We build small indexing and feed axes for packaging machines. Each needs a compact closed AC servo motor with resolver feedback, to run from the drives already in our cabinets.

1. **Volume:** 1,200 motors a year.
2. **Output:** 1.6 N m at 6000 rpm, 2.3 N m at standstill and 9 N m peak, in both directions. No holding brake.
3. **Drive:** three phases, up to 400 V, 5 A continuous and 20 A peak. It reads a two-pole resolver (7 V, 10 kHz) and a thermistor chain.
4. **Shaft load:** 220 N radial at the middle of the shaft end, and 80 N axial either way.
5. **Mounting:** IM B5, flange 70 mm square, pilot 60 j6 and 2.5 mm high. Four M5 screws on a 75 mm circle go in from the motor's side. Shaft end 11 k6 x 23 mm, with a 4 x 4 x 16 mm key and an M4 centre thread. Pulley hubs seat against the shaft's shoulder, level with the mounting face.
6. **Cables:** our M23 plugs, six-contact power and twelve-contact signal, both from the same side.
7. **Room:** 220 mm behind the mounting face, within a 78 mm square, and 85 mm from the shaft's axis to the top of the capped connectors.
8. **Mass:** 3.6 kg at most.
9. **Surroundings:** dust and water jets, IP65 with plugs fitted; air to 40 °C; no fan. The motor sits on an aluminium plate of about 250 x 250 mm.
10. **Exchange:** any motor must run without resetting the drive, so each feedback zero must lie within 0.5° of one common shaft angle. Balance with half a key.
11. **Service:** the feedback device must be replaceable without disturbing the windings or the drive end.

The maker has turning, milling, grinding, presswork, winding and assembly in house, and suppliers for castings, extrusions, mouldings, forgings, sheet work, heat treatment and coating.

**Design reasoning**

**What the brief fixes**

Power is 1.6 N m x 628 rad/s = 1.0 kW. The 220 N acts 11.5 mm in front of the mounting face. The frame must stay near 70 mm square, so torque has to come from length. Nearly all heat leaves through the skin and the flange.

**Design decisions**

1. **Drive the shaft directly.** A 3:1 reducer would cut the motor's torque to a third, but the motor would have to turn at 18,000 rpm. Gears would also add backlash and length. A rotor of 31 mm over its band and 90 mm long gives 2.3 N m at a mean shear of 2.3 / (2π x 0.0155² x 0.09) = 17 kPa. A 60 mm stack would need 25 kPa, with less surface to cool it.

2. **Use six poles.** They need 300 Hz at 6000 rpm. Eight would need 400 Hz and raise iron loss. Four would need a yoke half as thick again, about 5.9 mm in place of 3.95, and cut each slot from about 40 to 29 mm². The sheets are 0.5 mm M400-50A, 180 in each stack. The stator is skewed by one of its 18 slots against cogging.

3. **Wind for the drive's voltage.**
   - Nine coils of 40 turns make 120 turns a phase, in star. The estimate is 41.5 V between lines per 1000 rpm, or 249 V at full speed.
   - Cold, that is √3 x 41.5 / 104.7 = 0.69 N m/A. Warm, I count on 0.60 to 0.64. Standstill then takes about 3.7 A and the peak about 15 A, or an estimated 16.5 A straight after a hot run.
   - Forty 0.67 mm wires put 14.1 mm² of copper in each slot.

4. **Put the magnets on flats and band them.** Eighteen neodymium blocks sit on a six-sided core. Each weighs 6.4 g and pulls about 35 N at 6000 rpm, which is 0.09 MPa on its glue. A 0.3 mm glass band backs up the glue and leaves 0.5 mm of running gap. Brass discs close the ends and give metal to drill for balance.

5. **Fix the front bearing and let the rear one slide.**
   - The centres are 147 mm apart and the load overhangs by 23 mm. The rear bearing takes 220 x 23 / 147 = 34 N and the front 254 N, so a 6002 and a 6001 serve: with 120 N of thrust and preload, the 6002 (5.6 kN) sees an equivalent 350 N and lasts about 11,000 h at 6000 rpm.
   - If the housing and shaft both warm by 70 K, they differ by about 0.12 mm between bearings. With the rear bearing fixed, that would move the pulley.
   - A wave washer loads the rear outer ring with 40 N. A shim takes the end play from the front outer ring.

6. **Make the shaft from C45.** Treating the keyed end as a plain 8.5 mm round, 9 N m gives 75 MPa in shear and the side load 29 MPa in bending at the keyway's inner end. Together that is about 133 MPa, and C45 yields above 300. Fatigue governs at the shoulder's 10.6 mm run-out groove: 22 MPa in bending x 3 and 38 in shear x 2 for the notch make about 150 MPa, and C45 endures some 250. Treating the shaft as 14 mm throughout, it bows 0.018 mm between bearings, which the 0.5 mm gap easily allows.

7. **Extrude the housing.** Milling it from bar would start with 1.9 kg of aluminium. A die casting with 1° of draft would taper 2.6 mm a side over 146.5 mm, nearly the whole 3 mm wall. An extrusion in 6063-T6 gives seven fins a side, two flat platforms and four screw ports.

8. **Keep the two end joints separate.** Full-length tie screws would lie on the same 75 mm circle as the mounting screws. So four M4 x 16 hold the front flange to the platforms, and four M4 x 40 hold the rear housing from behind. The port ribs are milled away for the first 32.5 mm, so that an M5 x 25 can go in.

9. **Clamp the resolver so that it can turn.** The core's tongue has 0.08 mm of play in its keyway, about ±0.3° at that radius. That uses over half the tolerance before other errors count, so a fixed position loses. Three clamps let the stator turn by 35° each way. A notch in the stator sheets and keyways in line with a north pole bring it close beforehand.

10. **Seal the three end joints on spigots.** These and the two receptacle feet have O-rings of 1.5 mm cord, squeezed to 1.2 mm. A fluororubber lip seal runs on the 15 mm shaft at 4.7 m/s.

**How the pieces are made**

- Housing: extruded, sawn, bored, milled, tapped and painted. Its section must be constant apart from cuts.
- Front flange and rear housing: 6061-T6 square bar, turned from both sides. At this volume they need no casting tool.
- Rear cover: 6061-T6 round bar, turned, drilled and tapped.
- Shaft: turned and milled, hardened at the seal track, then ground. Shoulders get run-out grooves for the wheel.
- Laminations: 216,000 of each a year justify progressive dies. Bonding varnish on the strip joins them, so they need no rivets.
- Balancing discs and resolver clamps: turned from free-machining brass and steel bar.
- Wraps, lead guard and insulating ring: aramid paper, class H like the slot liners, die-cut; the wraps and guard are then curled over a roller. PET film would cost less, but at 130 °C it has no margin, and the 150 °C thermistors would trip too late to protect it.
- Rating plate: PET film, die-cut.
- Bought: bearings, magnets, resolver, M23 receptacles, seal, O-rings, retaining rings, keys, screws, wire and slot insulation.

**Leads**

- Three phase leads drop through a sleeved opening and run half-way round on the rear end turns. That length lets the power receptacle lift 20 mm for crimping. The guard shuts the leads off from the rotor.
- Earth ends on its own M3 screw inside the power receptacle's throat.
- Only the thermistor pair crosses the rear joint, and it ends in a plug.

**Assembly and service**

1. Bond the stator stack, wind it, tape and wrap the end turns, and varnish.
2. Glue the stator in from behind against its shoulder. The epoxy cures at 120 °C, and the cooling housing grips the stack.
3. Fit the power receptacle, tie its leads and add the guard while both ends are open.
4. Build and balance the rotor. Add the front flange with its bearing, then the rear bearing and the keys.
5. Pass the rotor in from the front. The 28 mm rear bearing clears the 32 mm stator bore.
6. Fit the rear housing, resolver and signal receptacle. Set the zero with direct current in the windings, then tighten the clamps.
7. Close the cover. For service, two of its screws push it off through threads in its rim. A new resolver has to be zeroed again, against the voltage induced at the power contacts while the coupled axis is moved by hand.

**Check against the brief**

| Need | Verdict |
|---|---|
| 1,200 a year | Processes chosen for it; winding and assembly hours, and cost, still to be worked out |
| 1.6, 2.3 and 9 N m | To be tested |
| Drive limits | To be tested; estimates are 3.7 A at standstill, 16.5 A hot peak and 249 V induced. The resolver (two-pole, 7 V, 10 kHz) and thermistor chain match |
| 220 N radial | Met: about 11,000 h for the front bearing, and 150 of 250 MPa in the shaft with peak torque |
| 80 N axial | Met for strength: both rings of the front bearing are held both ways, and it takes 120 N of the 1.4 kN it allows; the shaft's shift is open |
| Mounting, shaft end, plugs | Nominal sizes agree, but not met yet: the M5 heads have only 0.25 mm to the housing, which needs a relief there |
| Room | Met: 197.2 of 220 mm behind the face, 70 of 78 mm wide, 74 of 85 mm above the axis |
| Mass | Met: 3.2 of 3.6 kg |
| IP65 | To be tested; the transit caps keep out only dust |
| 40 °C air, no fan | To be tested; about 155 W of loss, winding estimated near 130 °C |
| Zero within 0.5° | To be tested; set to 0.3° |
| Half-key balance | To be tested on each rotor |
| Resolver replacement | Partly met: windings, front bearing and seal stay untouched, but the signal receptacle is lifted to crimp the new leads. Zeroing with direct current would mean uncoupling the load, which disturbs the drive end, so a new resolver is zeroed against the voltage induced at the power contacts while the coupled axis is moved by hand; whether this holds 0.5° has to be tested before release, as parts may have to change if it doesn't |

**Weak spots still open**

- The lead guard holds itself open by its own spring, which has to be tried in aramid paper before release. The end turns' temperature still has to be measured too.
- Held still at the worst angle, one phase carries 3.7 x √2 = 5.2 A. At an estimated 2.4 Ω when warm, it makes about 66 W alone. This needs its own heat test.
- A rearward push above 40 N overcomes the wave washer, and the shaft moves by the front bearing's internal clearance. The brief's 80 N does that, so the buyer has still to say whether the axes allow it; if not, the washer must press with more than 80 N.
- An 8.5 mm M5 head clears the housing tube by only 0.25 mm before paint. A screw that sits off centre in its 5.5 mm hole can use that up. The tube must be milled 0.5 mm deep beside each screw, for 17 mm from the flange so that the head also clears while it is screwed in. That leaves 3 mm of wall, and 2.5 mm at the bore's chamfered mouth; the model doesn't have this yet.

design.py (build123d, millimetres) builds the pieces and their assembly, and ends with product, the parts list, where each made piece names the folder of its shop programs. Its other words: bodies: what moves as one, the first standing still; joins: how the copies of a body hold; joints: a tree, each at 0 in the pose drawn; flexible: thin and springy; cables: drawn only; order: each copy with the way it comes from, and how far; show: about six seconds of the product at work; stands: false if it is held, hung or bolted down; mounted: what a wall, door or bench holds; in_place: wound, tied or threaded where it sits; yearly: how many are made in a year; spec: the ratings, loads, sizes and flows of such a product; drives: what moves each axis; tools: tool points with their payload. Part 1 of 2:

FILE: design.py
"""Six-pole AC servo motor with resolver: 70 mm flange, 1.6 N m at 6000 rpm, 2.3 N m at standstill, IP65.

The shaft lies along x, with the flange face at x = 0. Round pieces are built about their own z.
"""
from math import atan2, cos, degrees, radians, sin, tan

from build123d import *


SQUARE = 70
AXIS_Z = SQUARE / 2
EDGE, LEAD_IN = 0.3, 0.5
SPIGOT_PLAY = 0.05
CORNERS = (45, 135, 225, 315)
PITCH = {2.5: 0.45, 3: 0.5, 4: 0.7}
CLEARANCE = {2.5: 2.7, 3: 3.4, 4: 4.5}
SOCKET_HEAD = {3: (5.5, 3, 2.5), 4: (7, 4, 3)}  # ISO 4762: across, high, key
BUTTON_HEAD = {2.5: (4.7, 1.4, 1.5), 3: (5.7, 1.65, 2)}  # ISO 7380
CORD, GROOVE_W, GROOVE_DEPTH = 1.5, 2, 1.2  # all O-rings, squeezed by a fifth
DOWEL_D, DOWEL_L = 3, 8  # clocks each shield
DOWEL_HOLE, DOWEL_TIGHT, DOWEL_FREE = DOWEL_L / 2 + 0.5, DOWEL_D - 0.02, DOWEL_D + 0.2

# Front flange, IM B5: pilot 60 j6, four holes for M5 on a circle of 75
FLANGE_T, FLANGE_D, FLANGE_CHAMFER = 13.5, 87, 0.6
PILOT_D, PILOT_H = 60, 2.5
RECESS_D, RECESS_FLANK, RECESS_Z = 52, 1, 1  # the floor lies behind the shaft's shoulder, so that a hub seats on that and runs free
BOLT_CIRCLE, MOUNT_HOLE = 75, 5.5
SEAL_D, SEAL_W, SEAL_X = 25, 5, RECESS_Z
WEB_D, HUB_END, FRONT_GROOVE = 23, 20.5, 16.5
FRONT_SCREW_AT, FRONT_SCREW_L, COUNTERBORE_D, COUNTERBORE_DEPTH = (16, 30.2), 16, 7.5, 4.5
FRONT_DOWEL_AT = (10, -31.5)

# Bearings: bore, inner ring outside, outer ring inside, outside, width
FRONT_BEARING, FRONT_BEARING_X = (15, 20.4, 21, 32, 9), 7
REAR_BEARING, REAR_BEARING_X = (12, 17.1, 17.7, 28, 8), 154.5
BORE_RING_D, BORE_RING_T = 33.7, 1.2  # DIN 472 32, which wants 2.6 of hub beyond its groove
SHAFT_RING_D, CORE_RING_D, SHAFT_RING_T = 14.3, 16.2, 1  # DIN 471 15 and 17
RING_PLAY = 0.1
SHIM = (31.9, 22, 0.3)  # DIN 988, picked in steps of 0.05 so that the fixed bearing has no end play
BORE_RING_X = FRONT_BEARING_X + FRONT_BEARING[4] + SHIM[2]
WAVE_OD, WAVE_ID, WAVE_T, WAVE_ROOM = 27, 21, 0.3, 2.2  # 3 high when free, so that it loads the bearings with 40 N
WAVE_SQUEEZE = 0.2

# Finned housing
HOUSING_L, TUBE_D, PLATFORM_W = 146.5, 66, 40  # a like platform lies beneath
MIDDLE_FIN_T, FIN_T, FIN_FIRST, FIN_PITCH, FINS, FIN_R = 4, 1.5, 7.25, 6, 3, 0.5
PORT_BOSS_D, PORT_STEM_W, PORT_SLIT = 7.4, 4.4, 2
LIP_FACE, LIP_TIP, LIP_T = 28, 32, 1.7
RELIEF_L = 32.5  # room for the mounting screws
FRONT_BORE, STATOR_BORE, REAR_BORE, REAR_BORE_L = 59, 60, 61, 8
BORE_LEAD, BORE_LEAD_L = 0.5, 1.2  # eases the O-rings in
FRONT_THREAD, PORT_THREAD, TIE_SCREW_L, TIE_SINK = 8.5, 11, 40, 3
REAR_DOWEL_AT = (16, -30.2)
REAR_X = FLANGE_T + HOUSING_L

# Rear housing and cover
REAR_L, REAR_D, REAR_CHAMFER = 33.5, 88.5, 2.5
REAR_SPIGOT_L, REAR_GROOVE, REAR_WEB_D = 6, -4, 22
RESOLVER_Z, CHAMBER_Z, CHAMBER_D = 6, 13, 53
LEAD_HOLE_D, LEAD_HOLE_R, LEAD_HOLE_ANGLE, OPENING_FLOOR = 5.8, 22.5, -30, 22
COVER_D, COVER_T, COVER_SPIGOT_L, COVER_POCKET_D, COVER_GROOVE = 66, 2, 5.5, 46, -4
COVER_SCREW_R, COVER_THREAD = 30, 7
JACK_ANGLES = (0, 180)  # two of the cover's screws, turned into these threads, push it off

# Resolver, size 15, and its clamps
RESOLVER_D, RESOLVER_L, RESOLVER_NECK_D, RESOLVER_STEP = 36.83, 16, 32.5, 9
RESOLVER_BORE, RESOLVER_ROTOR_D, RESOLVER_GAP, RESOLVER_KEYWAY_H = 9.52, 20, 0.3, 1
OUTLET_ANGLE = 210  # its leads leave midway between two clamps, so that it can be trimmed by 35 degrees each way
CLAMP_R, CLAMP_ANGLES, CLAMP_THREAD = 21.7, (30, 150, 270), 5.5
CLAMP_D, CLAMP_T, CLAMP_FOOT_D = 9, 1.5, 6
CLAMP_FOOT_H = RESOLVER_Z + RESOLVER_STEP - CHAMBER_Z - 0.2  # short: the head bites first, and the clamp tips onto its heel
RESOLVER_X = REAR_X + RESOLVER_Z
CLAMP_X = RESOLVER_X + RESOLVER_STEP - CLAMP_FOOT_H

# Stator: 18 slots, skewed by one slot
STACK_X, STACK_L, SHEET = 38, 90, 0.5
SHEETS = round(STACK_L / SHEET)
STATOR_D, STATOR_ID, SLOTS = STATOR_BORE - 0.1, 32, 18  # leaves a glue line of 0.05
SLOT_ANGLE = 360 / SLOTS
SKEW = SLOT_ANGLE
TOOTH_W, SLOT_MOUTH, SLOT_TIP, SLOT_SHOULDER, SLOT_FLOOR, SLOT_R = 3, 1.8, 16.6, 17.3, 26, 1.5
NOTCH_D, NOTCH_ANGLE = 2, 2 * SLOT_ANGLE  # in the rim, on the axis of phase U; the stacking and gluing jigs key into it
LINER_T, LINER_CUFF, FLAP_PLAY, WEDGE_T, SLOT_PLAY = 0.2, 2.5, 0.05, 0.5, 0.03
LINER_START = SLOT_SHOULDER + SLOT_PLAY
COIL_START = LINER_START + 2 * LINER_T + FLAP_PLAY + SLOT_PLAY  # under the liner's two flaps

# Winding: nine coils of 40 turns in star, each over three slots, their end turns lapped like shingles
# 40 wires of 0.67 take 17.6 mm2 with their enamel; slot, legs and end turn have 30 or more, and 25 slantwise where a leg is bent
COILS = SLOTS // 2
COIL_ANGLE = 360 / COILS
TURN_RADII, TURN_SPAN, TURN_T, TURN_H, TURN_R, LEG_H = (19.4, 23, 26.6), 32, 3.9, 8, 1.2, 4.5
TURN_Z = STACK_L / 2 + LINER_CUFF + LEG_H
# Where the inner and the outer leg spread into the end turn: corners out from its middle line, and along that
LEG_TOPS = (
    [(-1.9, -12.6), (-0.1, -14.2), (1.6, -13.2), (1.9, -10.2), (1.9, -8.7), (-1.8, -1.8)],
    [(-1.8, 9.9), (1.8, 4.5), (1.9, 9.8), (1.8, 14.7), (0, 16.2), (-1.6, 15.4)],
)
TAPE_T, LACE_W, LACE_T = 0.2, 1.5, 0.2
LACE_RADII, LACE_DROP, TIE_RADII = (17.75, 27.75), 4.2, (20.45, 25.45)
TAPED_T, CROWN_H = TURN_T + 2 * TAPE_T, TURN_H + TAPE_T
BEAD_D, BEAD_L, BEAD_TIP_R, BEAD_ANGLE = 2.5, 7, 27.5, -1
SENSOR_COILS, STAR_COIL, TIE_COILS = (8, 0, 1), 1, (4, 6)
INSULATOR_OD, INSULATOR_ID, INSULATOR_T = 58, 30, 0.3
FILM_T, WRAP_PROUD, WRAP_LAP = 0.25, 2, 20  # the wrap stands out past the copper, and laps itself by so many degrees
WRAP_W = LINER_CUFF + LEG_H + TURN_H + WRAP_PROUD - LEAD_IN
GUARD_W, GUARD_SPAN = 18, 359  # from the rear end turns to the rear housing
PHASE_D, LINK_D, SIGNAL_D = 1.5, 1.1, 0.7  # links are coil ends in glass sleeving

# Rotor
POLES, CORE_FLATS, CORE_BORE, NIB_H = 6, 25, 17, 0.7
MAGNET_W, MAGNET_R, MAGNETS_IN_ROW, MAGNET_PLAY = 12.4, 15.2, 3, 0.1
MAGNET_PITCH = STACK_L / MAGNETS_IN_ROW
MAGNET_L = MAGNET_PITCH - MAGNET_PLAY
BAND_T, TONGUE_W, TONGUE_R = 0.3, 3.9, 7.3
DISC_D, DISC_T = 29.5, 4  # drilled as each rotor's balance needs; those holes are left out
CORE_RING_X = STACK_X + STACK_L + DISC_T + SHEET / 2  # the stack may come out half a sheet long

# Shaft: end 11 k6 x 23, key to DIN 6885 A, centre thread to DIN 332 D
END_D, END_L, END_CHAMFER = 11, 23, 0.8
KEY_W, KEY_L, KEY_X, KEYWAY_DEPTH, KEY_ANGLE = 4, 16, -11.5, 2.5, -40
KEY_GRIP, KEY_END_PLAY = 0.02, 0.1  # P9
RESOLVER_KEY_W, RESOLVER_KEY_L, RESOLVER_KEY_X, RESOLVER_KEYWAY_DEPTH = 2, 8, RESOLVER_X + RESOLVER_L / 2, 1.2  # in line with a north pole
CENTRE_THREAD, CENTRE_SINK, REAR_CENTRE = 10, 5.5, 3
SEAT_GRIP = 0.01  # k6, on the bearing seats and the shaft end
COLLAR_D, CORE_SEAT_D, NECK_D, NECK_X, CORE_KEYWAY_R = 19, CORE_BORE - 0.04, 14, 135.5, 7.1
NUT_D, NUT_PITCH, NUT_RELIEF_D, SHAFT_END = 8, 1, 6.5, 191.5
RELIEF_W, RELIEF_DEPTH = 1.5, 0.2  # run-outs for the grinding wheel
COLLAR_X = (FRONT_BEARING_X + FRONT_BEARING[4], STACK_X - DISC_T)
NUT_RELIEF_X = RESOLVER_X + RESOLVER_L - 0.5

# Receptacles, M23 x 1, with four screws on a square of 19.8
POWER_X, SIGNAL_X = 141, 174.5
FOOT_W, FOOT_T, FOOT_PITCH, FOOT_THREAD, FLUTE_D = 26, 2.2, 19.8, 4.5, 5
POWER_BARREL, SIGNAL_BARREL = (25.8, 18.5), (24.5, 8)  # diameter, height under the cap
PLUG_D, PLUG_L, PLUG_BORE, INSERT_D, INSERT_L = 23, 18.5, 20, 17, 9
OPENING_D, THROAT_D, FOOT_RING_D = 15.5, 16, 18
POWER_OPENING_D, POWER_OPENING_X = 7.6, POWER_X + 4
EARTH_X, EARTH_TURN = POWER_X - 4.5, 60  # the earth screw stands on the housing, in the power receptacle's throat
FOOT_COVE = 0.8
CAP_H, CAP_SKIRT_D, CAP_RIM_D, CAP_RIM_H = 20.5, 26, 29.5, 4
CAP_DISH_D, CAP_DISH_DEPTH, CAP_RING_D = 20, 0.5, 11.5
CAP_SCALLOP_R, CAP_SCALLOP_DEPTH, CAP_FLUTE_D, CAP_FLUTE_ANGLE, CAP_TURNS = 14, 1.2, 1.4, 9, (110, 60)
POWER_PIN_D, SIGNAL_PIN_D, PIN_COLLAR = 2, 1, 0.8
PIN_TAIL, PIN_TIP = 4, 9  # below and above the insert

# Sleeves, which keep the leads off the edges of their openings: outside, bore, length
LEAD_SLEEVE, LEAD_SLEEVE_DEPTH = (THROAT_D, 14, 15), 9
POWER_SLEEVE, POWER_SLEEVE_DEPTH = (8, 6, 7), 5.3
SENSOR_SLEEVE, SENSOR_SLEEVE_X = (6, 5, 20), REAR_X - REAR_SPIGOT_L - 0.5

# The thermistors' connector, on the floor of the resolver's chamber; its plug passes the sleeve
SENSOR_PLUG, SENSOR_SOCKET, PLUG_RIB, PLUG_DEPTH, SOCKET_ANGLE = (2.6, 3.6, 5), (4.4, 5, 6), (0.5, 1), 3.5, 56

# Rating plate
PLATE_L, PLATE_W, PLATE_T, PLATE_R, PLATE_X = 51, 33, 0.2, 2, 39.5

UP = (Align.CENTER, Align.CENTER, Align.MIN)
DOWN = (Align.CENTER, Align.CENTER, Align.MAX)


def polar(r, angle):
    return r * cos(radians(angle)), r * sin(radians(angle))


def four(x, y):
    return [(x, y), (-x, y), (-x, -y), (x, -y)]


def foot_screws(centre):
    """A receptacle's screws: across the axis, and along it."""
    return [(across, centre + along) for across, along in four(FOOT_PITCH / 2, FOOT_PITCH / 2)]


def tap_drill(d, thread):
    """Diameter and depth of the hole under a blind thread."""
    return d - PITCH[d], thread + 1.6 * PITCH[d]


CORNER_HOLES = [polar(BOLT_CIRCLE / 2, a) for a in CORNERS]
FRONT_SCREWS = four(*FRONT_SCREW_AT)
COVER_SCREWS = [polar(COVER_SCREW_R, a) for a in CORNERS]
CLAMPS = [polar(CLAMP_R, a) for a in CLAMP_ANGLES]
JACKS = [polar(COVER_SCREW_R, a) for a in JACK_ANGLES]
LEAD_HOLE_AT = polar(LEAD_HOLE_R, LEAD_HOLE_ANGLE)
POWER_PINS = [polar(5, 180 + 60 * k) for k in range(6)]
SIGNAL_PINS = [polar(5.8, 40 * k) for k in range(9)] + [polar(2.2, 120 * k) for k in range(3)]


def ring_groove(d, z):
    """An O-ring groove in a spigot for a bore d, from z upward."""
    land, root = (d - SPIGOT_PLAY) / 2, d / 2 - GROOVE_DEPTH
    return [(land, z), (root, z), (root, z + GROOVE_W), (land, z + GROOVE_W)]


def section(points):
    """Half a round piece's section, from (radius, z) points."""
    with BuildSketch(Plane.XZ) as half:
        Polygon(*points, align=None)
    return half.sketch


def blind_hole(d, depth, thread_d=None, thread=0):
    """What a drill, and a tap after it, take out below z = 0."""
    point = [(d / 2, -depth), (0, -depth - d / 2 * tan(radians(20)))]
    mouth = [(thread_d / 2, 0), (thread_d / 2, -thread), (d / 2, -thread)] if thread else [(d / 2, 0)]
    with BuildPart(mode=Mode.PRIVATE) as hole:
        revolve(section([(0, 0), *mouth, *point]), Axis.Z)
    return hole.part


def tapped_hole(d, thread):
    return blind_hole(*tap_drill(d, thread), d, thread)


def dowel_hole(d):
    return blind_hole(d, DOWEL_HOLE + 1)


def from_below(points, z):
    return [Pos(x, y, z) * Rot(180, 0, 0) for x, y in points]


def from_above(points, z):
    return [Pos(x, y, z) for x, y in points]


def from_top(points):
    """Places on the flat top, whose normal is the piece's +y."""
    return [Pos(x, SQUARE / 2, z) * Rot(-90, 0, 0) for x, z in points]


# ---------------------------------------------------------------- housing and shields


def housing_section(ports=True):
    """The extruded section, without its bore."""
    with BuildSketch() as profile:
        Circle(TUBE_D / 2)
        RectangleRounded(PLATFORM_W, SQUARE, FIN_R)
        RectangleRounded(SQUARE, MIDDLE_FIN_T, FIN_R)
        with Locations([(0, side * (FIN_FIRST + k * FIN_PITCH)) for side in (1, -1) for k in range(FINS)]):
            RectangleRounded(SQUARE, FIN_T, FIN_R)
        if ports:
            rib = port_rib()
            with Locations([Rot(0, 0, a - CORNERS[0]) for a in CORNERS]):
                add(rib)
    return profile.sketch


def port_rib():
    """An open screw port on its stem, with an upright and a level lip."""
    centre, lip = CORNER_HOLES[0], LIP_TIP - BOLT_CIRCLE / 2 * cos(radians(45))
    with BuildSketch(mode=Mode.PRIVATE) as rib:
        with Locations(centre):
            Circle(PORT_BOSS_D / 2)
            Rectangle(PORT_BOSS_D, PORT_STEM_W, rotation=45, align=(Align.MAX, Align.CENTER))
        with Locations((LIP_FACE, LIP_TIP)):
            RectangleRounded(LIP_T, lip, FIN_R, align=Align.MAX)
        with Locations((LIP_TIP, LIP_FACE)):
            RectangleRounded(lip, LIP_T, FIN_R, align=Align.MAX)
        with Locations((LIP_FACE, LIP_FACE)):
            Rectangle(lip, lip, align=Align.MIN, mode=Mode.SUBTRACT)
        with Locations(centre):
            Circle((4 - PITCH[4]) / 2, mode=Mode.SUBTRACT)
            Rectangle(lip, PORT_SLIT, rotation=45, align=(Align.MIN, Align.CENTER), mode=Mode.SUBTRACT)
    return rib.sketch


HOUSING_BORE = [
    (FRONT_BORE / 2 + BORE_LEAD, 0), (FRONT_BORE / 2, BORE_LEAD_L),
    (FRONT_BORE / 2, STACK_X - FLANGE_T), (STATOR_BORE / 2, STACK_X - FLANGE_T),
    (STATOR_BORE / 2, HOUSING_L - REAR_BORE_L - BORE_LEAD_L), (REAR_BORE / 2, HOUSING_L - REAR_BORE_L),
    (REAR_BORE / 2, HOUSING_L - BORE_LEAD_L), (REAR_BORE / 2 + BORE_LEAD, HOUSING_L),
]


def make_housing():
    plain, ribbed = housing_section(ports=False), housing_section()
    with BuildPart() as housing:
        extrude(plain, RELIEF_L)
        extrude(Pos(0, 0, RELIEF_L) * ribbed, HOUSING_L - RELIEF_L)
        revolve(section([(0, 0), *HOUSING_BORE, (0, HOUSING_L)]), Axis.Z, mode=Mode.SUBTRACT)
        with Locations(from_below(FRONT_SCREWS, 0)):
            add(tapped_hole(4, FRONT_THREAD), mode=Mode.SUBTRACT)
        with Locations(from_above(CORNER_HOLES, HOUSING_L)):
            Hole(4 / 2, PORT_THREAD)
        with Locations(from_below([FRONT_DOWEL_AT], 0) + from_above([REAR_DOWEL_AT], HOUSING_L)):
            add(dowel_hole(DOWEL_TIGHT), mode=Mode.SUBTRACT)
        with Locations(from_top([(0, POWER_OPENING_X - FLANGE_T)])):
            Hole(POWER_OPENING_D / 2, SQUARE / 4)
        with Locations(from_top([(0, EARTH_X - FLANGE_T)])):
            Hole(3 / 2, SQUARE / 4)
        with Locations(from_top(foot_screws(POWER_X - FLANGE_T))):
            add(tapped_hole(2.5, FOOT_THREAD), mode=Mode.SUBTRACT)
    return housing.part


FRONT_SPIGOT_R = (FRONT_BORE - SPIGOT_PLAY) / 2
FRONT_SEAT_R = FRONT_BEARING[3] / 2
FLANGE_PILOT_SIDE = [
    (PILOT_D / 2 - EDGE, -PILOT_H), (PILOT_D / 2, EDGE - PILOT_H), (PILOT_D / 2, 0),
    (FLANGE_D / 2 - FLANGE_CHAMFER, 0), (FLANGE_D / 2, FLANGE_CHAMFER),
]
FLANGE_SPIGOT_SIDE = [
    (FRONT_SPIGOT_R - LEAD_IN, HUB_END), (FRONT_SPIGOT_R, HUB_END - LEAD_IN), (FRONT_SPIGOT_R, FLANGE_T),
    (FLANGE_D / 2 - EDGE, FLANGE_T), (FLANGE_D / 2, FLANGE_T - EDGE),
]
FLANGE_BEARING_SEAT = [
    (FRONT_SEAT_R + LEAD_IN, HUB_END), (FRONT_SEAT_R, HUB_END - LEAD_IN), (FRONT_SEAT_R, FRONT_BEARING_X), (WEB_D / 2, FRONT_BEARING_X),
]
FLANGE_SEAL_SEAT = [
    (RECESS_D / 2 + RECESS_FLANK, -PILOT_H), (RECESS_D / 2, RECESS_Z), (SEAL_D / 2 + LEAD_IN, RECESS_Z),
    (SEAL_D / 2, RECESS_Z + 2 * LEAD_IN), (SEAL_D / 2, SEAL_X + SEAL_W), (WEB_D / 2, SEAL_X + SEAL_W),
]


def make_front_flange():
    with BuildPart() as flange:
        revolve(section(FLANGE_PILOT_SIDE + FLANGE_SPIGOT_SIDE[::-1] + FLANGE_BEARING_SEAT + FLANGE_SEAL_SEAT[::-1]), Axis.Z)
        Box(SQUARE, SQUARE, SQUARE, mode=Mode.INTERSECT)
        revolve(section(ring_groove(FRONT_BORE, FRONT_GROOVE)), Axis.Z, mode=Mode.SUBTRACT)
        with Locations((0, 0, BORE_RING_X - RING_PLAY)):
            Cylinder(BORE_RING_D / 2, BORE_RING_T + RING_PLAY, align=UP, mode=Mode.SUBTRACT)
        with Locations(from_below(CORNER_HOLES, 0)):
            Hole(MOUNT_HOLE / 2)
        with Locations(from_below(FRONT_SCREWS, 0)):
            CounterBoreHole(CLEARANCE[4] / 2, COUNTERBORE_D / 2, COUNTERBORE_DEPTH)
        with Locations(from_above([FRONT_DOWEL_AT], FLANGE_T)):
            add(dowel_hole(DOWEL_FREE), mode=Mode.SUBTRACT)
    return flange.part


REAR_SPIGOT_R = (REAR_BORE - SPIGOT_PLAY) / 2
REAR_SEAT_R = (REAR_BEARING[3] + 0.02) / 2  # the outer ring slides as the motor warms
WAVE_Z = REAR_BEARING_X + REAR_BEARING[4] - REAR_X
RESOLVER_SEAT_R = (RESOLVER_D + 0.03) / 2
REAR_SPIGOT_SIDE = [
    (REAR_SPIGOT_R - LEAD_IN, -REAR_SPIGOT_L), (REAR_SPIGOT_R, LEAD_IN - REAR_SPIGOT_L), (REAR_SPIGOT_R, 0),
    (REAR_D / 2 - EDGE, 0), (REAR_D / 2, EDGE),
]
REAR_COVER_SIDE = [(REAR_D / 2 - REAR_CHAMFER, REAR_L), (REAR_D / 2, REAR_L - REAR_CHAMFER)]
REAR_BEARING_SEAT = [
    (REAR_SEAT_R + LEAD_IN, -REAR_SPIGOT_L), (REAR_SEAT_R, LEAD_IN - REAR_SPIGOT_L),
    (REAR_SEAT_R, WAVE_Z + WAVE_ROOM), (REAR_WEB_D / 2, WAVE_Z + WAVE_ROOM),
]
REAR_CHAMBER = [
    (CHAMBER_D / 2 + BORE_LEAD, REAR_L), (CHAMBER_D / 2, REAR_L - BORE_LEAD_L), (CHAMBER_D / 2, CHAMBER_Z),
    (RESOLVER_SEAT_R + LEAD_IN, CHAMBER_Z), (RESOLVER_SEAT_R, CHAMBER_Z - LEAD_IN), (RESOLVER_SEAT_R, RESOLVER_Z), (REAR_WEB_D / 2, RESOLVER_Z),
]


def make_rear_housing():
    with BuildPart() as rear:
        revolve(section(REAR_SPIGOT_SIDE + REAR_COVER_SIDE[::-1] + REAR_CHAMBER + REAR_BEARING_SEAT[::-1]), Axis.Z)
        Box(SQUARE, SQUARE, 2 * SQUARE, mode=Mode.INTERSECT)
        revolve(section(ring_groove(REAR_BORE, REAR_GROOVE)), Axis.Z, mode=Mode.SUBTRACT)
        with Locations(from_above(CORNER_HOLES, REAR_L)):
            CounterBoreHole(CLEARANCE[4] / 2, COUNTERBORE_D / 2, TIE_SINK)
        with Locations(from_above(COVER_SCREWS, REAR_L)):
            add(tapped_hole(3, COVER_THREAD), mode=Mode.SUBTRACT)
        with Locations(from_above(CLAMPS, CHAMBER_Z)):
            add(tapped_hole(3, CLAMP_THREAD), mode=Mode.SUBTRACT)
        with Locations(from_above([LEAD_HOLE_AT], CHAMBER_Z)):
            Hole(LEAD_HOLE_D / 2)
        with Locations(from_below([REAR_DOWEL_AT], 0)):
            add(dowel_hole(DOWEL_FREE), mode=Mode.SUBTRACT)
        with Locations(from_top([(0, SIGNAL_X - REAR_X)])):
            Hole(OPENING_D / 2, SQUARE / 2 - OPENING_FLOOR)
        with Locations(from_top(foot_screws(SIGNAL_X - REAR_X))):
            add(tapped_hole(2.5, FOOT_THREAD), mode=Mode.SUBTRACT)
    return rear.part


COVER_SPIGOT_R = (CHAMBER_D - SPIGOT_PLAY) / 2
COVER_OUTSIDE = [
    (COVER_SPIGOT_R - LEAD_IN, -COVER_SPIGOT_L), (COVER_SPIGOT_R, LEAD_IN - COVER_SPIGOT_L), (COVER_SPIGOT_R, 0),
    (COVER_D / 2, 0), (COVER_D / 2, COVER_T - EDGE), (COVER_D / 2 - EDGE, COVER_T),
]
COVER_POCKET = [(COVER_POCKET_D / 2 + EDGE, -COVER_SPIGOT_L), (COVER_POCKET_D / 2, EDGE - COVER_SPIGOT_L), (COVER_POCKET_D / 2, 0), (0, 0)]


def make_rear_cover():
    with BuildPart() as cover:
        revolve(section(COVER_OUTSIDE + [(0, COVER_T)] + COVER_POCKET[::-1]), Axis.Z)
        revolve(section(ring_groove(CHAMBER_D, COVER_GROOVE)), Axis.Z, mode=Mode.SUBTRACT)
        with Locations(from_above(COVER_SCREWS, COVER_T)):
            Hole(CLEARANCE[3] / 2)
        with Locations(from_above(JACKS, COVER_T)):
            Hole(3 / 2)
    return cover.part


def make_resolver_clamp():
    with BuildPart() as clamp:
        Cylinder(CLAMP_FOOT_D / 2, CLAMP_FOOT_H, align=UP)
        with Locations((0, 0, CLAMP_FOOT_H)):
            Cylinder(CLAMP_D / 2, CLAMP_T, align=UP)
        Hole(CLEARANCE[3] / 2)
    return clamp.part


def make_rating_plate():
    with BuildPart() as plate:
        with BuildSketch():
            RectangleRounded(PLATE_L, PLATE_W, PLATE_R)
        extrude(amount=PLATE_T)
    return plate.part


def make_ring(outside, inside, height):
    with BuildPart() as ring:
        with BuildSketch():
            Circle(outside / 2)
            Circle(inside / 2, mode=Mode.SUBTRACT)
        extrude(amount=height)
    return ring.part


def make_insulating_ring():
    return make_ring(INSULATOR_OD, INSULATOR_ID, INSULATOR_T)


# ---------------------------------------------------------------- stator


def slot_side(u, inset=0):
    """Half the slot's width at u from the axis, between parallel teeth."""
    half = radians(SLOT_ANGLE / 2)
    return u * tan(half) - (TOOTH_W / 2 + inset) / cos(half)


SLOT_HALF = [
    (STATOR_ID / 2 - 1, SLOT_MOUTH / 2), (SLOT_TIP, SLOT_MOUTH / 2),
    (SLOT_SHOULDER, slot_side(SLOT_SHOULDER)), (SLOT_FLOOR, slot_side(SLOT_FLOOR)),
]


def mirrored(half):
    """The corners of an outline that is symmetric about x."""
    return [(u, -w) for u, w in half] + half[::-1]


def about_x(half, floor_r=0):
    """That outline, with its outer corners rounded."""
    with BuildSketch(mode=Mode.PRIVATE) as outline:
        Polygon(*mirrored(half), align=None)
        if floor_r:
            fillet(outline.vertices().group_by(Axis.X)[-1], floor_r)
    return outline.sketch


def slot_room(inset, start):
    """Half of what a slot leaves free inside that inset, between the liner's creases."""
    floor, crease = SLOT_FLOOR - inset, 0.8 * (SLOT_R - inset)
    return [(start, slot_side(start, inset)), (floor - crease, slot_side(floor - crease, inset + SLOT_PLAY)), (floor, slot_side(floor, inset) - crease)]


def make_stator_lamination():
    slot = about_x(SLOT_HALF, SLOT_R)
    with BuildPart() as sheet:
        with BuildSketch():
            Circle(STATOR_D / 2)
            Circle(STATOR_ID / 2, mode=Mode.SUBTRACT)
            with PolarLocations(0, SLOTS, SLOT_ANGLE / 2):
                add(slot, mode=Mode.SUBTRACT)
            with Locations(polar(STATOR_D / 2, NOTCH_ANGLE)):
                Circle(NOTCH_D / 2, mode=Mode.SUBTRACT)
        extrude(amount=SHEET)
    return sheet.part


def skew(z):
    """How far the slots have turned at z from the middle of the stack."""
    return SKEW * z / STACK_L


def along_slot(sketch, turn=0):
    """A section carried through a skewed slot, and out past both ends of the stack."""
    reach = STACK_L / 2 + LINER_CUFF
    with BuildPart(mode=Mode.PRIVATE) as bar:
        loft([Pos(0, 0, z) * Rot(0, 0, turn + skew(z)) * sketch for z in (-reach, -reach / 2, 0, reach / 2, reach)])
    return bar.part


def make_slot_liner():
    """Its two flaps are folded over the coil, one on the other, so that any way from wire to iron is 3 long."""
    outside, inside = about_x(slot_room(SLOT_PLAY, LINER_START)), about_x(slot_room(SLOT_PLAY + LINER_T, COIL_START - SLOT_PLAY))
    under = LINER_START + LINER_T
    with BuildSketch() as fold:
        add(outside)
        add(inside, mode=Mode.SUBTRACT)
        with Locations((under, slot_side(under, SLOT_PLAY + LINER_T))):
            Rectangle(FLAP_PLAY, TOOTH_W, align=(Align.MIN, Align.MAX), mode=Mode.SUBTRACT)
            Rectangle(2 * LINER_T, 2 * FLAP_PLAY, align=(Align.MIN, Align.MAX), mode=Mode.SUBTRACT)
    with BuildPart() as liner:
        add(along_slot(fold.sketch))
    return liner.part


def make_slot_wedge():
    slope = (slot_side(SLOT_SHOULDER) - SLOT_MOUTH / 2) / (SLOT_SHOULDER - SLOT_TIP)
    wide = slot_side(SLOT_SHOULDER) - SLOT_PLAY
    with BuildPart() as wedge:
        add(along_slot(about_x([(SLOT_SHOULDER - WEDGE_T, wide - slope * WEDGE_T), (SLOT_SHOULDER, wide)])))
    return wedge.part


TURN_PATH = Edge.make_three_point_arc(*[polar(r, a) for r, a in zip(TURN_RADII, (-TURN_SPAN, 0, TURN_SPAN))])
TURN_SKEW = skew(STACK_L / 2 + LINER_CUFF)
COIL_SIDES, COIL_HALF = (-1.5 * SLOT_ANGLE, 1.5 * SLOT_ANGLE), slot_room(2 * SLOT_PLAY + LINER_T, COIL_START)
HEAD_INSIDE, HEAD_OUTSIDE = TURN_RADII[0] - TAPED_T / 2, TURN_RADII[-1] + TAPED_T / 2
GUARD_R, WRAP_R = HEAD_INSIDE - SLOT_PLAY, HEAD_OUTSIDE + SLOT_PLAY + FILM_T
WRAP_STEP = (FILM_T + SLOT_PLAY) / 2


def on_turn(along, out=0):
    """The place so far along an end turn from its middle, and out from its middle line; x points out of the bundle."""
    middle = Vector(TURN_RADII[1], 0) - TURN_PATH.arc_center
    return Pos(TURN_PATH.arc_center) * Rot(0, 0, degrees(atan2(middle.Y, middle.X) + along / TURN_PATH.radius)) * Pos(TURN_PATH.radius + out, 0)


def sides(corners, by):
    """The ends of a convex outline's sides, each moved out by so much."""
    points = [Vector(p) for p in corners]
    normals = [(b - a).normalized().cross(Vector(0, 0, 1)) for a, b in zip(points, points[1:] + points[:1])]
    points = [p + (m + n) * by / (1 + m.dot(n)) for p, m, n in zip(points, normals[-1:] + normals, normals)]
    return list(zip(points, points[1:] + points[:1]))


def coil_leg(side, top, tape):
    """Ruled from the slot's section at the cuff, side by side, to one that is curved with the end turn."""
    low = [Pos(0, 0, TURN_Z - LEG_H) * Rot(0, 0, side) * Edge.make_line(a, b) for a, b in sides(mirrored(COIL_HALF), tape)]
    high = [Pos(0, 0, TURN_Z) * Edge.make_three_point_arc(*[on_turn(p.Y, p.X).position for p in (a, (a + b) / 2, b)]) for a, b in sides(top, tape)]
    return Solid(Shell([Face(Wire(low)), Face(Wire(high)), *map(Face.make_surface_from_curves, low, high)]))


def coil_end(tape=0):
    """An end turn on its two legs, bare or with tape of that thickness."""
    legs = [coil_leg(side, top, tape) for side, top in zip(COIL_SIDES, LEG_TOPS)]
    with BuildPart(mode=Mode.PRIVATE) as end:
        with BuildSketch(Plane.XY.offset(TURN_Z - tape)):
            SlotArc(TURN_PATH, TURN_T + 2 * tape)
        extrude(amount=TURN_H + 2 * tape)
        fillet(end.edges().group_by(Axis.Z)[-1], TURN_R + tape)
        add(legs)
    return end.part


def make_coil():
    """The bundle of one coil."""
    end = coil_end()
    with BuildPart() as coil:
        add([along_slot(about_x(COIL_HALF), side) for side in COIL_SIDES])
        with Locations([flip * Rot(0, 0, TURN_SKEW) for flip in (Rot(0, 0, 0), Rot(180, 0, 0))]):
            add(end)
    return coil.part


def make_phase_tape():
    """Closes an end turn and both its legs all round, from cuff to cuff: two skins lie between any two phases."""
    taped, bare = coil_end(TAPE_T), coil_end()
    with BuildPart() as tape:
        add(taped)
        add(bare, mode=Mode.SUBTRACT)
    return tape.part


def curved_strip(outside_r, width, span):
    with BuildPart(mode=Mode.PRIVATE) as strip:
        with BuildSketch(Plane.XZ):
            with Locations((outside_r, 0)):
                Rectangle(FILM_T, width, align=(Align.MAX, Align.MIN))
        revolve(axis=Axis.Z, revolution_arc=span)
    return strip.part


def make_end_turn_wrap():
    """Lies between the end turns and the housing; its second half is wider by half the paper's thickness, and laps over the first."""
    with BuildPart() as wrap:
        add(curved_strip(WRAP_R, WRAP_W, 180))
        with Locations(Pos(WRAP_STEP, 0) * Rot(0, 0, 180)):
            add(curved_strip(WRAP_R + WRAP_STEP, WRAP_W, 180 + WRAP_LAP))
    return wrap.part


def make_lead_guard():
    """Springs open in the rear end turns, and shuts the leads' room off from the rotor."""
    with BuildPart() as guard:
        add(curved_strip(GUARD_R, GUARD_W, GUARD_SPAN))
    return guard.part


def make_stitch(radii, low, high, corner):
    """A loop of lacing cord round what lies between those radii and heights."""
    with BuildPart() as stitch:
        with BuildSketch(Plane.XZ) as loop:
            with Locations((radii[0], low)):
                Rectangle(radii[1] - radii[0], high - low, align=Align.MIN)
            fillet(loop.vertices().group_by(Axis.Y)[-1], corner)
            bundle = loop.sketch_local
            offset(amount=LACE_T)
            add(bundle, mode=Mode.SUBTRACT)
        extrude(amount=LACE_W / 2, both=True)
    return stitch.part


def make_lacing():
    """Round two lapped end turns, and under them between their legs."""
    return make_stitch(LACE_RADII, -LACE_DROP, CROWN_H, TURN_R)


def make_lead_tie():
    """Round one end turn and the three phase leads that lie on it."""
    return make_stitch(TIE_RADII, -TAPE_T, CROWN_H + LACE_T + PHASE_D, PHASE_D / 2)


def make_sleeved_bead():
    with BuildPart() as bead:
        Cylinder(BEAD_D / 2, BEAD_L, align=UP)
        fillet(bead.edges().group_by(Axis.Z)[0], BEAD_D / 3)
    return bead.part


# ---------------------------------------------------------------- rotor

# Ground seats: diameter, the free end, the shoulder, the lead-in
SHAFT_SEATS = [
    (END_D + SEAT_GRIP, -END_L, 0, END_CHAMFER),
    (FRONT_BEARING[0] + SEAT_GRIP, 0, COLLAR_X[0], LEAD_IN),
    (CORE_SEAT_D, NECK_X, COLLAR_X[1], LEAD_IN),
    (REAR_BEARING[0] + SEAT_GRIP, RESOLVER_X, REAR_BEARING_X, EDGE),
    (RESOLVER_BORE - 0.02, NUT_RELIEF_X, RESOLVER_X, EDGE),
]
# Grooves: root diameter, from, width
SHAFT_GROOVES = [(d - 2 * RELIEF_DEPTH, shoulder - RELIEF_W * (shoulder > free), RELIEF_W) for d, free, shoulder, _ in SHAFT_SEATS] + [
    (SHAFT_RING_D, FRONT_BEARING_X - SHAFT_RING_T - RING_PLAY, SHAFT_RING_T + RING_PLAY),
    (CORE_RING_D, CORE_RING_X, SHAFT_RING_T + RING_PLAY),
    (NUT_RELIEF_D, NUT_RELIEF_X, RELIEF_W),
]


def shaft_steps(steps, stock=0):
    """The outline from one end of the shaft toward the collar."""
    points = []
    for d, free, shoulder, lead in steps:
        r = d / 2 + stock * ((d, free, shoulder, lead) in SHAFT_SEATS)
        lead += r - d / 2
        points += [(r - lead, free), (r, free + (lead if shoulder > free else -lead)), (r, shoulder)]
    return points


SHAFT_FRONT = [*SHAFT_SEATS[:2], (COLLAR_D, *COLLAR_X, EDGE)]
SHAFT_REAR = [(NUT_D, SHAFT_END, NUT_RELIEF_X, END_CHAMFER), SHAFT_SEATS[4], SHAFT_SEATS[3], (NECK_D, REAR_BEARING_X, NECK_X, EDGE), SHAFT_SEATS[2]]
# Keyways, all in one line: the key's width, the floor's radius, from, to
END_KEYWAY = (KEY_W, END_D / 2 - KEYWAY_DEPTH, *[KEY_X + way * (KEY_L + KEY_END_PLAY) / 2 for way in (-1, 1)])
CORE_KEYWAY = (KEY_W, CORE_KEYWAY_R, STACK_X - KEY_W / 2, NECK_X + KEY_W / 2)
RESOLVER_KEYWAY = (
    RESOLVER_KEY_W, SHAFT_SEATS[4][0] / 2 - RESOLVER_KEYWAY_DEPTH, *[RESOLVER_KEY_X + way * (RESOLVER_KEY_L + KEY_END_PLAY) / 2 for way in (-1, 1)],
)


def make_shaft():
    outline = [(0, -END_L), *shaft_steps(SHAFT_FRONT), *shaft_steps(SHAFT_REAR)[::-1], (0, SHAFT_END)]
    with BuildPart() as shaft:
        revolve(section(outline), Axis.Z)
        for root, start, width in SHAFT_GROOVES:
            with Locations((0, 0, start)):
                add(make_ring(2 * COLLAR_D, root, width), mode=Mode.SUBTRACT)
        for width, floor, start, end in (END_KEYWAY, CORE_KEYWAY, RESOLVER_KEYWAY):
            with BuildSketch(Plane.YZ.offset(floor)):
                with Locations((0, (start + end) / 2)):
                    SlotOverall(end - start, width - KEY_GRIP, rotation=90)
            extrude(amount=width, mode=Mode.SUBTRACT)
        with Locations(from_below([(0, 0)], -END_L)):
            add(tapped_hole(4, CENTRE_THREAD), mode=Mode.SUBTRACT)
        for end, d in ((from_below([(0, 0)], -END_L), CENTRE_SINK), (from_above([(0, 0)], SHAFT_END), REAR_CENTRE)):
            with Locations(end):
                Cone(0, d / 2, d / 2 / tan(radians(30)), align=DOWN, mode=Mode.SUBTRACT)
    return shaft.part


def rotor_outline():
    """Six flats, with a nib at each corner that spaces the magnets."""
    flat, half = CORE_FLATS / 2, MAGNET_W / 2 + MAGNET_PLAY
    one = [(flat + NIB_H, -half), (flat, -half), (flat, half), (flat + NIB_H, half)]
    return [tuple(Vector(p).rotate(Axis.Z, 360 / POLES * k))[:2] for k in range(POLES) for p in one]


def make_rotor_lamination():
    with BuildSketch() as bore:
        Circle(CORE_BORE / 2)
        with Locations((TONGUE_R, 0)):
            Rectangle(KEY_W, TONGUE_W, align=(Align.MIN, Align.CENTER), mode=Mode.SUBTRACT)
    with BuildPart() as sheet:
        with BuildSketch():
            Polygon(*rotor_outline(), align=None)
            add(bore.sketch, mode=Mode.SUBTRACT)
        extrude(amount=SHEET)
    return sheet.part


def make_magnet():
    with BuildPart() as magnet:
        with BuildSketch():
            Circle(MAGNET_R)
            with Locations((CORE_FLATS / 2, 0)):
                Rectangle(MAGNET_W, MAGNET_W, align=(Align.MIN, Align.CENTER), mode=Mode.INTERSECT)
        extrude(amount=MAGNET_L)
    return magnet.part


def make_balancing_disc():
    with BuildPart() as disc:
        add(make_ring(DISC_D, CORE_BORE, DISC_T))
        chamfer(disc.edges().filter_by(GeomType.CIRCLE), EDGE)
    return disc.part


# ---------------------------------------------------------------- standard parts


def make_key(keyway, length):
    width, floor = keyway[:2]
    with BuildPart() as key:
        with BuildSketch(Plane.YZ.offset(floor)):
            SlotOverall(length, width, rotation=90)
        extrude(amount=width)
    return key.part


def make_bearing_ring(sizes, outer):
    bore, inner_d, outer_bore, d, width = sizes
    with BuildPart() as ring:
        add(make_ring(d, outer_bore, width) if outer else make_ring(inner_d, bore, width))
        chamfer(ring.edges().filter_by(GeomType.CIRCLE).group_by(SortBy.RADIUS)[-1 if outer else 0], EDGE)
        with Locations((0, 0, width / 2)):  # balls and both shields stand with the outer ring
            Torus((bore + d) / 4, 0.14 * (d - bore) - 0.03 * outer, mode=Mode.ADD if outer else Mode.SUBTRACT)
    return ring.part


def make_retaining_ring(groove_d, thickness, width, lug, gap):
    """DIN 471 on a shaft (width > 0) or DIN 472 in a bore (width < 0), with its two lugs."""
    radii = sorted((groove_d / 2, groove_d / 2 + width))
    eye = groove_d / 2 + (0.55 if width > 0 else -0.55) * lug
    with BuildPart() as ring:
        with BuildSketch():
            Circle(radii[1])
            Circle(radii[0], mode=Mode.SUBTRACT)
            with Locations([polar(eye, side * degrees((gap + 0.9 * lug) / 2 / eye)) for side in (1, -1)]):
                Circle(lug / 2)
                Circle(lug / 4, mode=Mode.SUBTRACT)
            Rectangle(groove_d, gap, align=(Align.MIN, Align.CENTER), mode=Mode.SUBTRACT)
        extrude(amount=thickness)
    return ring.part


def make_wave_washer():
    """Three waves, which stand higher than their room."""
    swing = (WAVE_ROOM + WAVE_SQUEEZE - WAVE_T) / 2
    rims = [Edge.make_spline([(*polar(d / 2, a), swing * (1 + cos(radians(3 * a)))) for a in range(0, 360, 10)], periodic=True) for d in (WAVE_ID, WAVE_OD)]
    with BuildPart() as washer:
        add(Solid.extrude(Face.make_surface_from_curves(*rims), (0, 0, WAVE_T)))
    return washer.part


def make_o_ring(bore):
    with BuildPart() as ring:
        Torus((bore + CORD) / 2, CORD / 2)
    return ring.part


def make_shaft_seal():
    """A dust lip outside and a sealing lip inside, with grease between them."""
    r, lip = SEAL_D / 2, FRONT_BEARING[0] / 2
    with BuildPart() as seal:
        revolve(section([
            (lip - 0.1, 0), (r + 0.1, 0), (r + 0.1, SEAL_W - LEAD_IN), (r - EDGE, SEAL_W), (r - 1.3, SEAL_W), (r - 1.3, 1.3),
            (lip + 1.7, 1.3), (lip + 1.7, SEAL_W - LEAD_IN), (lip + 0.6, SEAL_W - LEAD_IN), (lip - 0.2, SEAL_W - 1.2), (lip + 0.7, 1.3),
        ]), Axis.Z)
    return seal.part


def make_screw(d, length, button=False):
    head_d, head_h, key = (BUTTON_HEAD if button else SOCKET_HEAD)[d]
    tip = 0.12 * d
    with BuildPart() as screw:
        with BuildSketch(Plane.XZ):
            with BuildLine():
                rim = (head_d / 2, head_h * (0.15 if button else 0.9))
                crown = (head_d * (0.22 if button else 0.45), head_h)
                Polyline(crown, (0, head_h), (0, -length), (d / 2 - tip, -length), (d / 2, tip - length), (d / 2, 0), (head_d / 2, 0), rim)
                if button:
                    RadiusArc(crown, rim, head_d / 2)
                else:
                    Line(crown, rim)
            make_face()
        revolve(axis=Axis.Z)
        with BuildSketch(Plane.XY.offset(head_h)):
            RegularPolygon(key / 2, 6, major_radius=False)
        extrude(amount=-0.55 * head_h, mode=Mode.SUBTRACT)
    return screw.part


def make_dowel():
    with BuildPart() as dowel:
        Cylinder(DOWEL_D / 2, DOWEL_L, align=UP)
        chamfer(dowel.edges().filter_by(GeomType.CIRCLE), EDGE)
    return dowel.part


NUT_FLATS, NUT_H, WASHER = 13, 6.8, (16, 8.4, 1.6)
LUG_D, LUG_HOLE, LUG_T, LUG_BEND, LUG_BARREL_D, LUG_BARREL_L, TOOTHED_T = 6, 3.2, 0.8, 5, 2.6, 3.5, 0.4
LUG_BARREL = Pos(LUG_BEND, 0) * Rot(0, -45, 0) * Pos(0, 0, LUG_BARREL_D / 2) * Rot(0, 90, 0)


def make_resolver_nut():
    with BuildPart() as nut:
        with BuildSketch():
            RegularPolygon(NUT_FLATS / 2, 6, major_radius=False)
        extrude(amount=NUT_H)
        flat = NUT_FLATS / 2
        revolve(section([(NUT_D / 2, 0), (flat, 0), (flat + 1.2, 0.8), (flat + 1.2, NUT_H - 0.8), (flat, NUT_H), (NUT_D / 2, NUT_H)]), Axis.Z, mode=Mode.INTERSECT)
    return nut.part


def make_toothed_washer():
    with BuildPart() as washer:
        add(make_ring(LUG_D, LUG_HOLE, TOOTHED_T))
        with PolarLocations(LUG_D / 2, 9):
            Box(1.5, 0.5, 4 * TOOTHED_T, mode=Mode.SUBTRACT)
    return washer.part


def make_earth_lug():
    with BuildPart() as lug:
        with BuildSketch():
            Circle(LUG_D / 2)
            Rectangle(LUG_BEND + EDGE, LUG_BARREL_D - 0.4, align=(Align.MIN, Align.CENTER))
            Circle(LUG_HOLE / 2, mode=Mode.SUBTRACT)
        extrude(amount=LUG_T)
        with Locations(LUG_BARREL):
            Cylinder(LUG_BARREL_D / 2, LUG_BARREL_L, align=UP)
    return lug.part


def make_resolver_stator():
    bore, r, neck = RESOLVER_ROTOR_D / 2 + RESOLVER_GAP, RESOLVER_D / 2, RESOLVER_NECK_D / 2
    with BuildPart() as stator:
        revolve(section([
            (bore, 0), (r - LEAD_IN, 0), (r, LEAD_IN), (r, RESOLVER_STEP), (neck, RESOLVER_STEP),
            (neck, RESOLVER_L - LEAD_IN), (neck - LEAD_IN, RESOLVER_L), (bore, RESOLVER_L),
        ]), Axis.Z)
    return stator.part


def make_resolver_rotor():
    with BuildPart() as rotor:
        add(make_ring(REAR_BEARING[0] + 1, RESOLVER_BORE, RESOLVER_L))
        with Locations((0, 0, 1)):
            add(make_ring(RESOLVER_ROTOR_D, RESOLVER_BORE, RESOLVER_L - 2))
        Box(RESOLVER_BORE / 2 + RESOLVER_KEYWAY_H, RESOLVER_KEY_W + KEY_GRIP, RESOLVER_L, align=(Align.MIN, Align.CENTER, Align.MIN), mode=Mode.SUBTRACT)
    return rotor.part


def make_sensor_plug():
    """Two contacts side by side; a rib keys it."""
    with BuildPart() as plug:
        Box(*SENSOR_PLUG, align=UP)
        with Locations((SENSOR_PLUG[0] / 2, 0)):
            Box(*PLUG_RIB, SENSOR_PLUG[2], align=(Align.MIN, Align.CENTER, Align.MIN))
    return plug.part


def make_sensor_socket():
    plug = make_sensor_plug()
    with BuildPart() as socket:
        Box(*SENSOR_SOCKET, align=UP)
        with Locations((0, 0, SENSOR_SOCKET[2] - PLUG_DEPTH)):
            add(plug, mode=Mode.SUBTRACT)
    return socket.part


def insert_z(barrel):
    """Where a receptacle's insert begins, above its foot."""
    return barrel[1] + PLUG_L - PIN_TIP - 1 - INSERT_L


def make_receptacle(barrel):
    d, h = barrel
    with BuildPart() as shell:
        with BuildSketch(Plane.XZ):
            with BuildLine():
                toe, heel = (d / 2 + FOOT_COVE, FOOT_T), (d / 2, FOOT_T + FOOT_COVE)
                Polyline(heel, (d / 2, h - EDGE), (d / 2 - EDGE, h), (0, h), (0, FOOT_T), toe)
                RadiusArc(toe, heel, FOOT_COVE)
            make_face()
        revolve(axis=Axis.Z)
        Box(FOOT_W, FOOT_W, h, align=UP, mode=Mode.INTERSECT)
        with Locations(from_above(foot_screws(0), h)):
            Hole(FLUTE_D / 2, h)
        with BuildSketch():
            RectangleRounded(FOOT_W, FOOT_W, (FOOT_W - FOOT_PITCH) / 2)
        extrude(amount=FOOT_T)
        with Locations((0, 0, h)):
            Cylinder(PLUG_D / 2, PLUG_L, align=UP)
        chamfer(shell.edges().group_by(Axis.Z)[-1], LEAD_IN)
        with Locations((0, 0, h + PLUG_L)):
            CounterBoreHole(THROAT_D / 2, INSERT_D / 2, h + PLUG_L - insert_z(barrel))
            Hole(PLUG_BORE / 2, PIN_TIP + 1)
        with Locations((0, PLUG_BORE / 2, insert_z(barrel) + INSERT_L)):
            Box(2, 2, PIN_TIP, align=UP)  # keys the plug
        add(make_ring(FOOT_RING_D + CORD + GROOVE_W, FOOT_RING_D + CORD - GROOVE_W, GROOVE_DEPTH), mode=Mode.SUBTRACT)
        with Locations(from_above(foot_screws(0), FOOT_T)):
            Hole(CLEARANCE[2.5] / 2)
    return shell.part

def make_insert(pins, pin_d):
    with BuildPart() as insert:
        with BuildSketch():
            Circle(INSERT_D / 2)
            with Locations(pins):
                Circle((pin_d + PIN_COLLAR) / 2, mode=Mode.SUBTRACT)
        extrude(amount=INSERT_L)
    return insert.part


def make_contact(pin_d):
    with BuildPart() as contact:
        Cylinder((pin_d + PIN_COLLAR) / 2, PIN_TAIL + INSERT_L, align=UP)
        Cylinder(pin_d / 2, PIN_TAIL + INSERT_L + PIN_TIP, align=UP)
        chamfer(contact.edges().group_by(Axis.Z)[-1], pin_d / 4)
    return contact.part


def make_cap():
    flutes = [polar(CAP_RIM_D / 2 + 0.45, side + CAP_FLUTE_ANGLE * k) for side in (90, 270) for k in range(-6, 7)]
    with BuildPart() as cap:
        with BuildSketch(Plane.XY.offset(CAP_H - CAP_RIM_H)):
            Circle(CAP_RIM_D / 2)
            with PolarLocations(CAP_RIM_D / 2 - CAP_SCALLOP_DEPTH + CAP_SCALLOP_R, 2):
                Circle(CAP_SCALLOP_R, mode=Mode.SUBTRACT)
        extrude(amount=CAP_RIM_H)
        fillet(cap.edges().group_by(Axis.Z)[-1], 0.8)
        with Locations(flutes):
            Cylinder(CAP_FLUTE_D / 2, CAP_H, align=UP, mode=Mode.SUBTRACT)
        Cylinder(CAP_SKIRT_D / 2, CAP_H - CAP_RIM_H, align=UP)
        Cylinder(PLUG_D / 2, PLUG_L, align=UP, mode=Mode.SUBTRACT)
        with Locations((0, 0, CAP_H)):
            Cone(CAP_DISH_D / 2 - CAP_DISH_DEPTH, CAP_DISH_D / 2, CAP_DISH_DEPTH, align=DOWN, mode=Mode.SUBTRACT)
        ring, floor = CAP_RING_D / 2, CAP_H - CAP_DISH_DEPTH
        revolve(section([(ring - 0.8, floor), (ring + 0.8, floor), (ring + EDGE, CAP_H), (ring - EDGE, CAP_H)]), Axis.Z)
    return cap.part


# ---------------------------------------------------------------- places


def at(x, point=(0, 0), turn=0):
    """A place in the motor's cross-section at x; its z points to the rear."""
    return Pos(x, 0, AXIS_Z) * Location(Plane.YZ) * Pos(*point) * Rot(0, 0, turn)


def on_top(x, y=0, height=0):
    return Pos(x, y, SQUARE + height)


FLIP = Rot(180, 0, 0)
STACK_MIDDLE = STACK_X + STACK_L / 2
COIL_PLACES = [at(STACK_MIDDLE, turn=COIL_ANGLE * k) for k in range(COILS)]
SLOT_PLACES = [at(STACK_MIDDLE, turn=SLOT_ANGLE * (k + 0.5)) for k in range(SLOTS)]
REAR_TURNS = [place * Rot(0, 0, TURN_SKEW) * Pos(0, 0, TURN_Z) for place in COIL_PLACES]
FRONT_TURNS = [place * FLIP * Rot(0, 0, TURN_SKEW) * Pos(0, 0, TURN_Z) for place in COIL_PLACES]
TAPE_PLACES = [place * Pos(0, 0, -TURN_Z) for place in REAR_TURNS + FRONT_TURNS]
LAP = Rot(0, 0, COIL_ANGLE / 2)
# A thermistor lies buried under the middle of its end turn, between the legs of the other two phases
SENSOR_PLACES = [REAR_TURNS[k] * Rot(0, 0, BEAD_ANGLE) * Pos(BEAD_TIP_R, 0, -TAPE_T - BEAD_D / 2) * Rot(0, -90, 0) for k in SENSOR_COILS]
STAR_PLACE = REAR_TURNS[STAR_COIL] * on_turn(2.5, (TAPED_T + BEAD_D) / 2) * Pos(0, 0, TURN_H - BEAD_L)
EARTH_PLACE = on_top(EARTH_X) * Rot(0, 0, EARTH_TURN)
SOCKET_PLACE = at(REAR_X + CHAMBER_Z, polar(LEAD_HOLE_R, SOCKET_ANGLE), SOCKET_ANGLE)
PLUG_PLACE = SOCKET_PLACE * Pos(0, 0, SENSOR_SOCKET[2] - PLUG_DEPTH)
POWER_INSERT, SIGNAL_INSERT = on_top(POWER_X, 0, insert_z(POWER_BARREL)), on_top(SIGNAL_X, 0, insert_z(SIGNAL_BARREL))
POWER_CONTACTS = [POWER_INSERT * Pos(*pin, -PIN_TAIL) for pin in POWER_PINS]
SIGNAL_CONTACTS = [SIGNAL_INSERT * Pos(*pin, -PIN_TAIL) for pin in SIGNAL_PINS]
FOOT_SCREWS = [on_top(x, y, FOOT_T) for centre in (POWER_X, SIGNAL_X) for y, x in foot_screws(centre)]


def magnet_places(first):
    return [at(STACK_X + MAGNET_PLAY / 2 + MAGNET_PITCH * k, turn=KEY_ANGLE + 360 / POLES * pole) for pole in range(first, POLES, 2) for k in range(MAGNETS_IN_ROW)]


if __name__ == "__main__":
    stator_sheet, rotor_sheet, coil, magnet = make_stator_lamination(), make_rotor_lamination(), make_coil(), make_magnet()
    liner, wedge, tape, lacing, bead = make_slot_liner(), make_slot_wedge(), make_phase_tape(), make_lacing(), make_sleeved_bead()
    disc, clamp, dowel, cap, foot_ring = make_balancing_disc(), make_resolver_clamp(), make_dowel(), make_cap(), make_o_ring(FOOT_RING_D)
    flange_screw, tie_screw = make_screw(4, FRONT_SCREW_L), make_screw(4, TIE_SCREW_L)
    clamp_screw, cover_screw, foot_screw = make_screw(3, 8), make_screw(3, 8, button=True), make_screw(2.5, 6, button=True)
    power_contact, signal_contact, wrap = make_contact(POWER_PIN_D), make_contact(SIGNAL_PIN_D), make_end_turn_wrap()
    lead_tie, toothed_washer = make_lead_tie(), make_toothed_washer()
    assembly = Compound(children=[
        at(FLANGE_T) * make_housing(),  # Housing-1
        at(0) * make_front_flange(),  # Front flange-1
        at(REAR_X) * make_rear_housing(),  # Rear housing-1
        at(REAR_X + REAR_L) * make_rear_cover(),  # Rear cover-1
        on_top(PLATE_X) * make_rating_plate(),  # Rating plate-1
        at(HUB_END) * make_insulating_ring(),  # Insulating ring-1
        *[at(x - DOWEL_L / 2, p) * dowel for x, p in ((FLANGE_T, FRONT_DOWEL_AT), (REAR_X, REAR_DOWEL_AT))],  # Dowel
        *[at(COUNTERBORE_DEPTH, p) * FLIP * flange_screw for p in FRONT_SCREWS],  # Flange screw
        *[at(REAR_X + REAR_L - TIE_SINK, p) * tie_screw for p in CORNER_HOLES],  # Tie screw
        *[at(REAR_X + REAR_L + COVER_T, p) * cover_screw for p in COVER_SCREWS],  # Cover screw
        at(FRONT_GROOVE + GROOVE_W / 2) * make_o_ring(FRONT_BORE - 2 * CORD),  # Flange O-ring-1
        at(REAR_X + REAR_GROOVE + GROOVE_W / 2) * make_o_ring(REAR_BORE - 2 * CORD),  # Rear O-ring-1
        at(REAR_X + REAR_L + COVER_GROOVE + GROOVE_W / 2) * make_o_ring(CHAMBER_D - 2 * CORD),  # Cover O-ring-1
        at(SEAL_X) * make_shaft_seal(),  # Shaft seal-1
        *[at(STACK_X + SHEET * k, turn=skew(SHEET * (k + 0.5) - STACK_L / 2)) * stator_sheet for k in range(SHEETS)],  # Stator lamination
        *[place * liner for place in SLOT_PLACES],  # Slot liner
        *[place * wedge for place in SLOT_PLACES],  # Slot wedge
        *[place * coil for place in COIL_PLACES[1::3]],  # Coil U
        *[place * coil for place in COIL_PLACES[2::3]],  # Coil V
        *[place * coil for place in COIL_PLACES[0::3]],  # Coil W
        *[place * tape for place in TAPE_PLACES],  # Phase tape
        *[place * LAP * lacing for place in REAR_TURNS + FRONT_TURNS],  # Lacing
        *[place * Pos(0, 0, TURN_H + WRAP_PROUD - WRAP_W) * wrap for place in (REAR_TURNS[0], FRONT_TURNS[0])],  # End turn wrap
        *[REAR_TURNS[k] * lead_tie for k in TIE_COILS],  # Lead tie
        at(REAR_X - REAR_SPIGOT_L - LEAD_IN - GUARD_W, turn=270) * make_lead_guard(),  # Lead guard-1
        *[place * bead for place in SENSOR_PLACES],  # Thermistor
        STAR_PLACE * bead,  # Star point-1
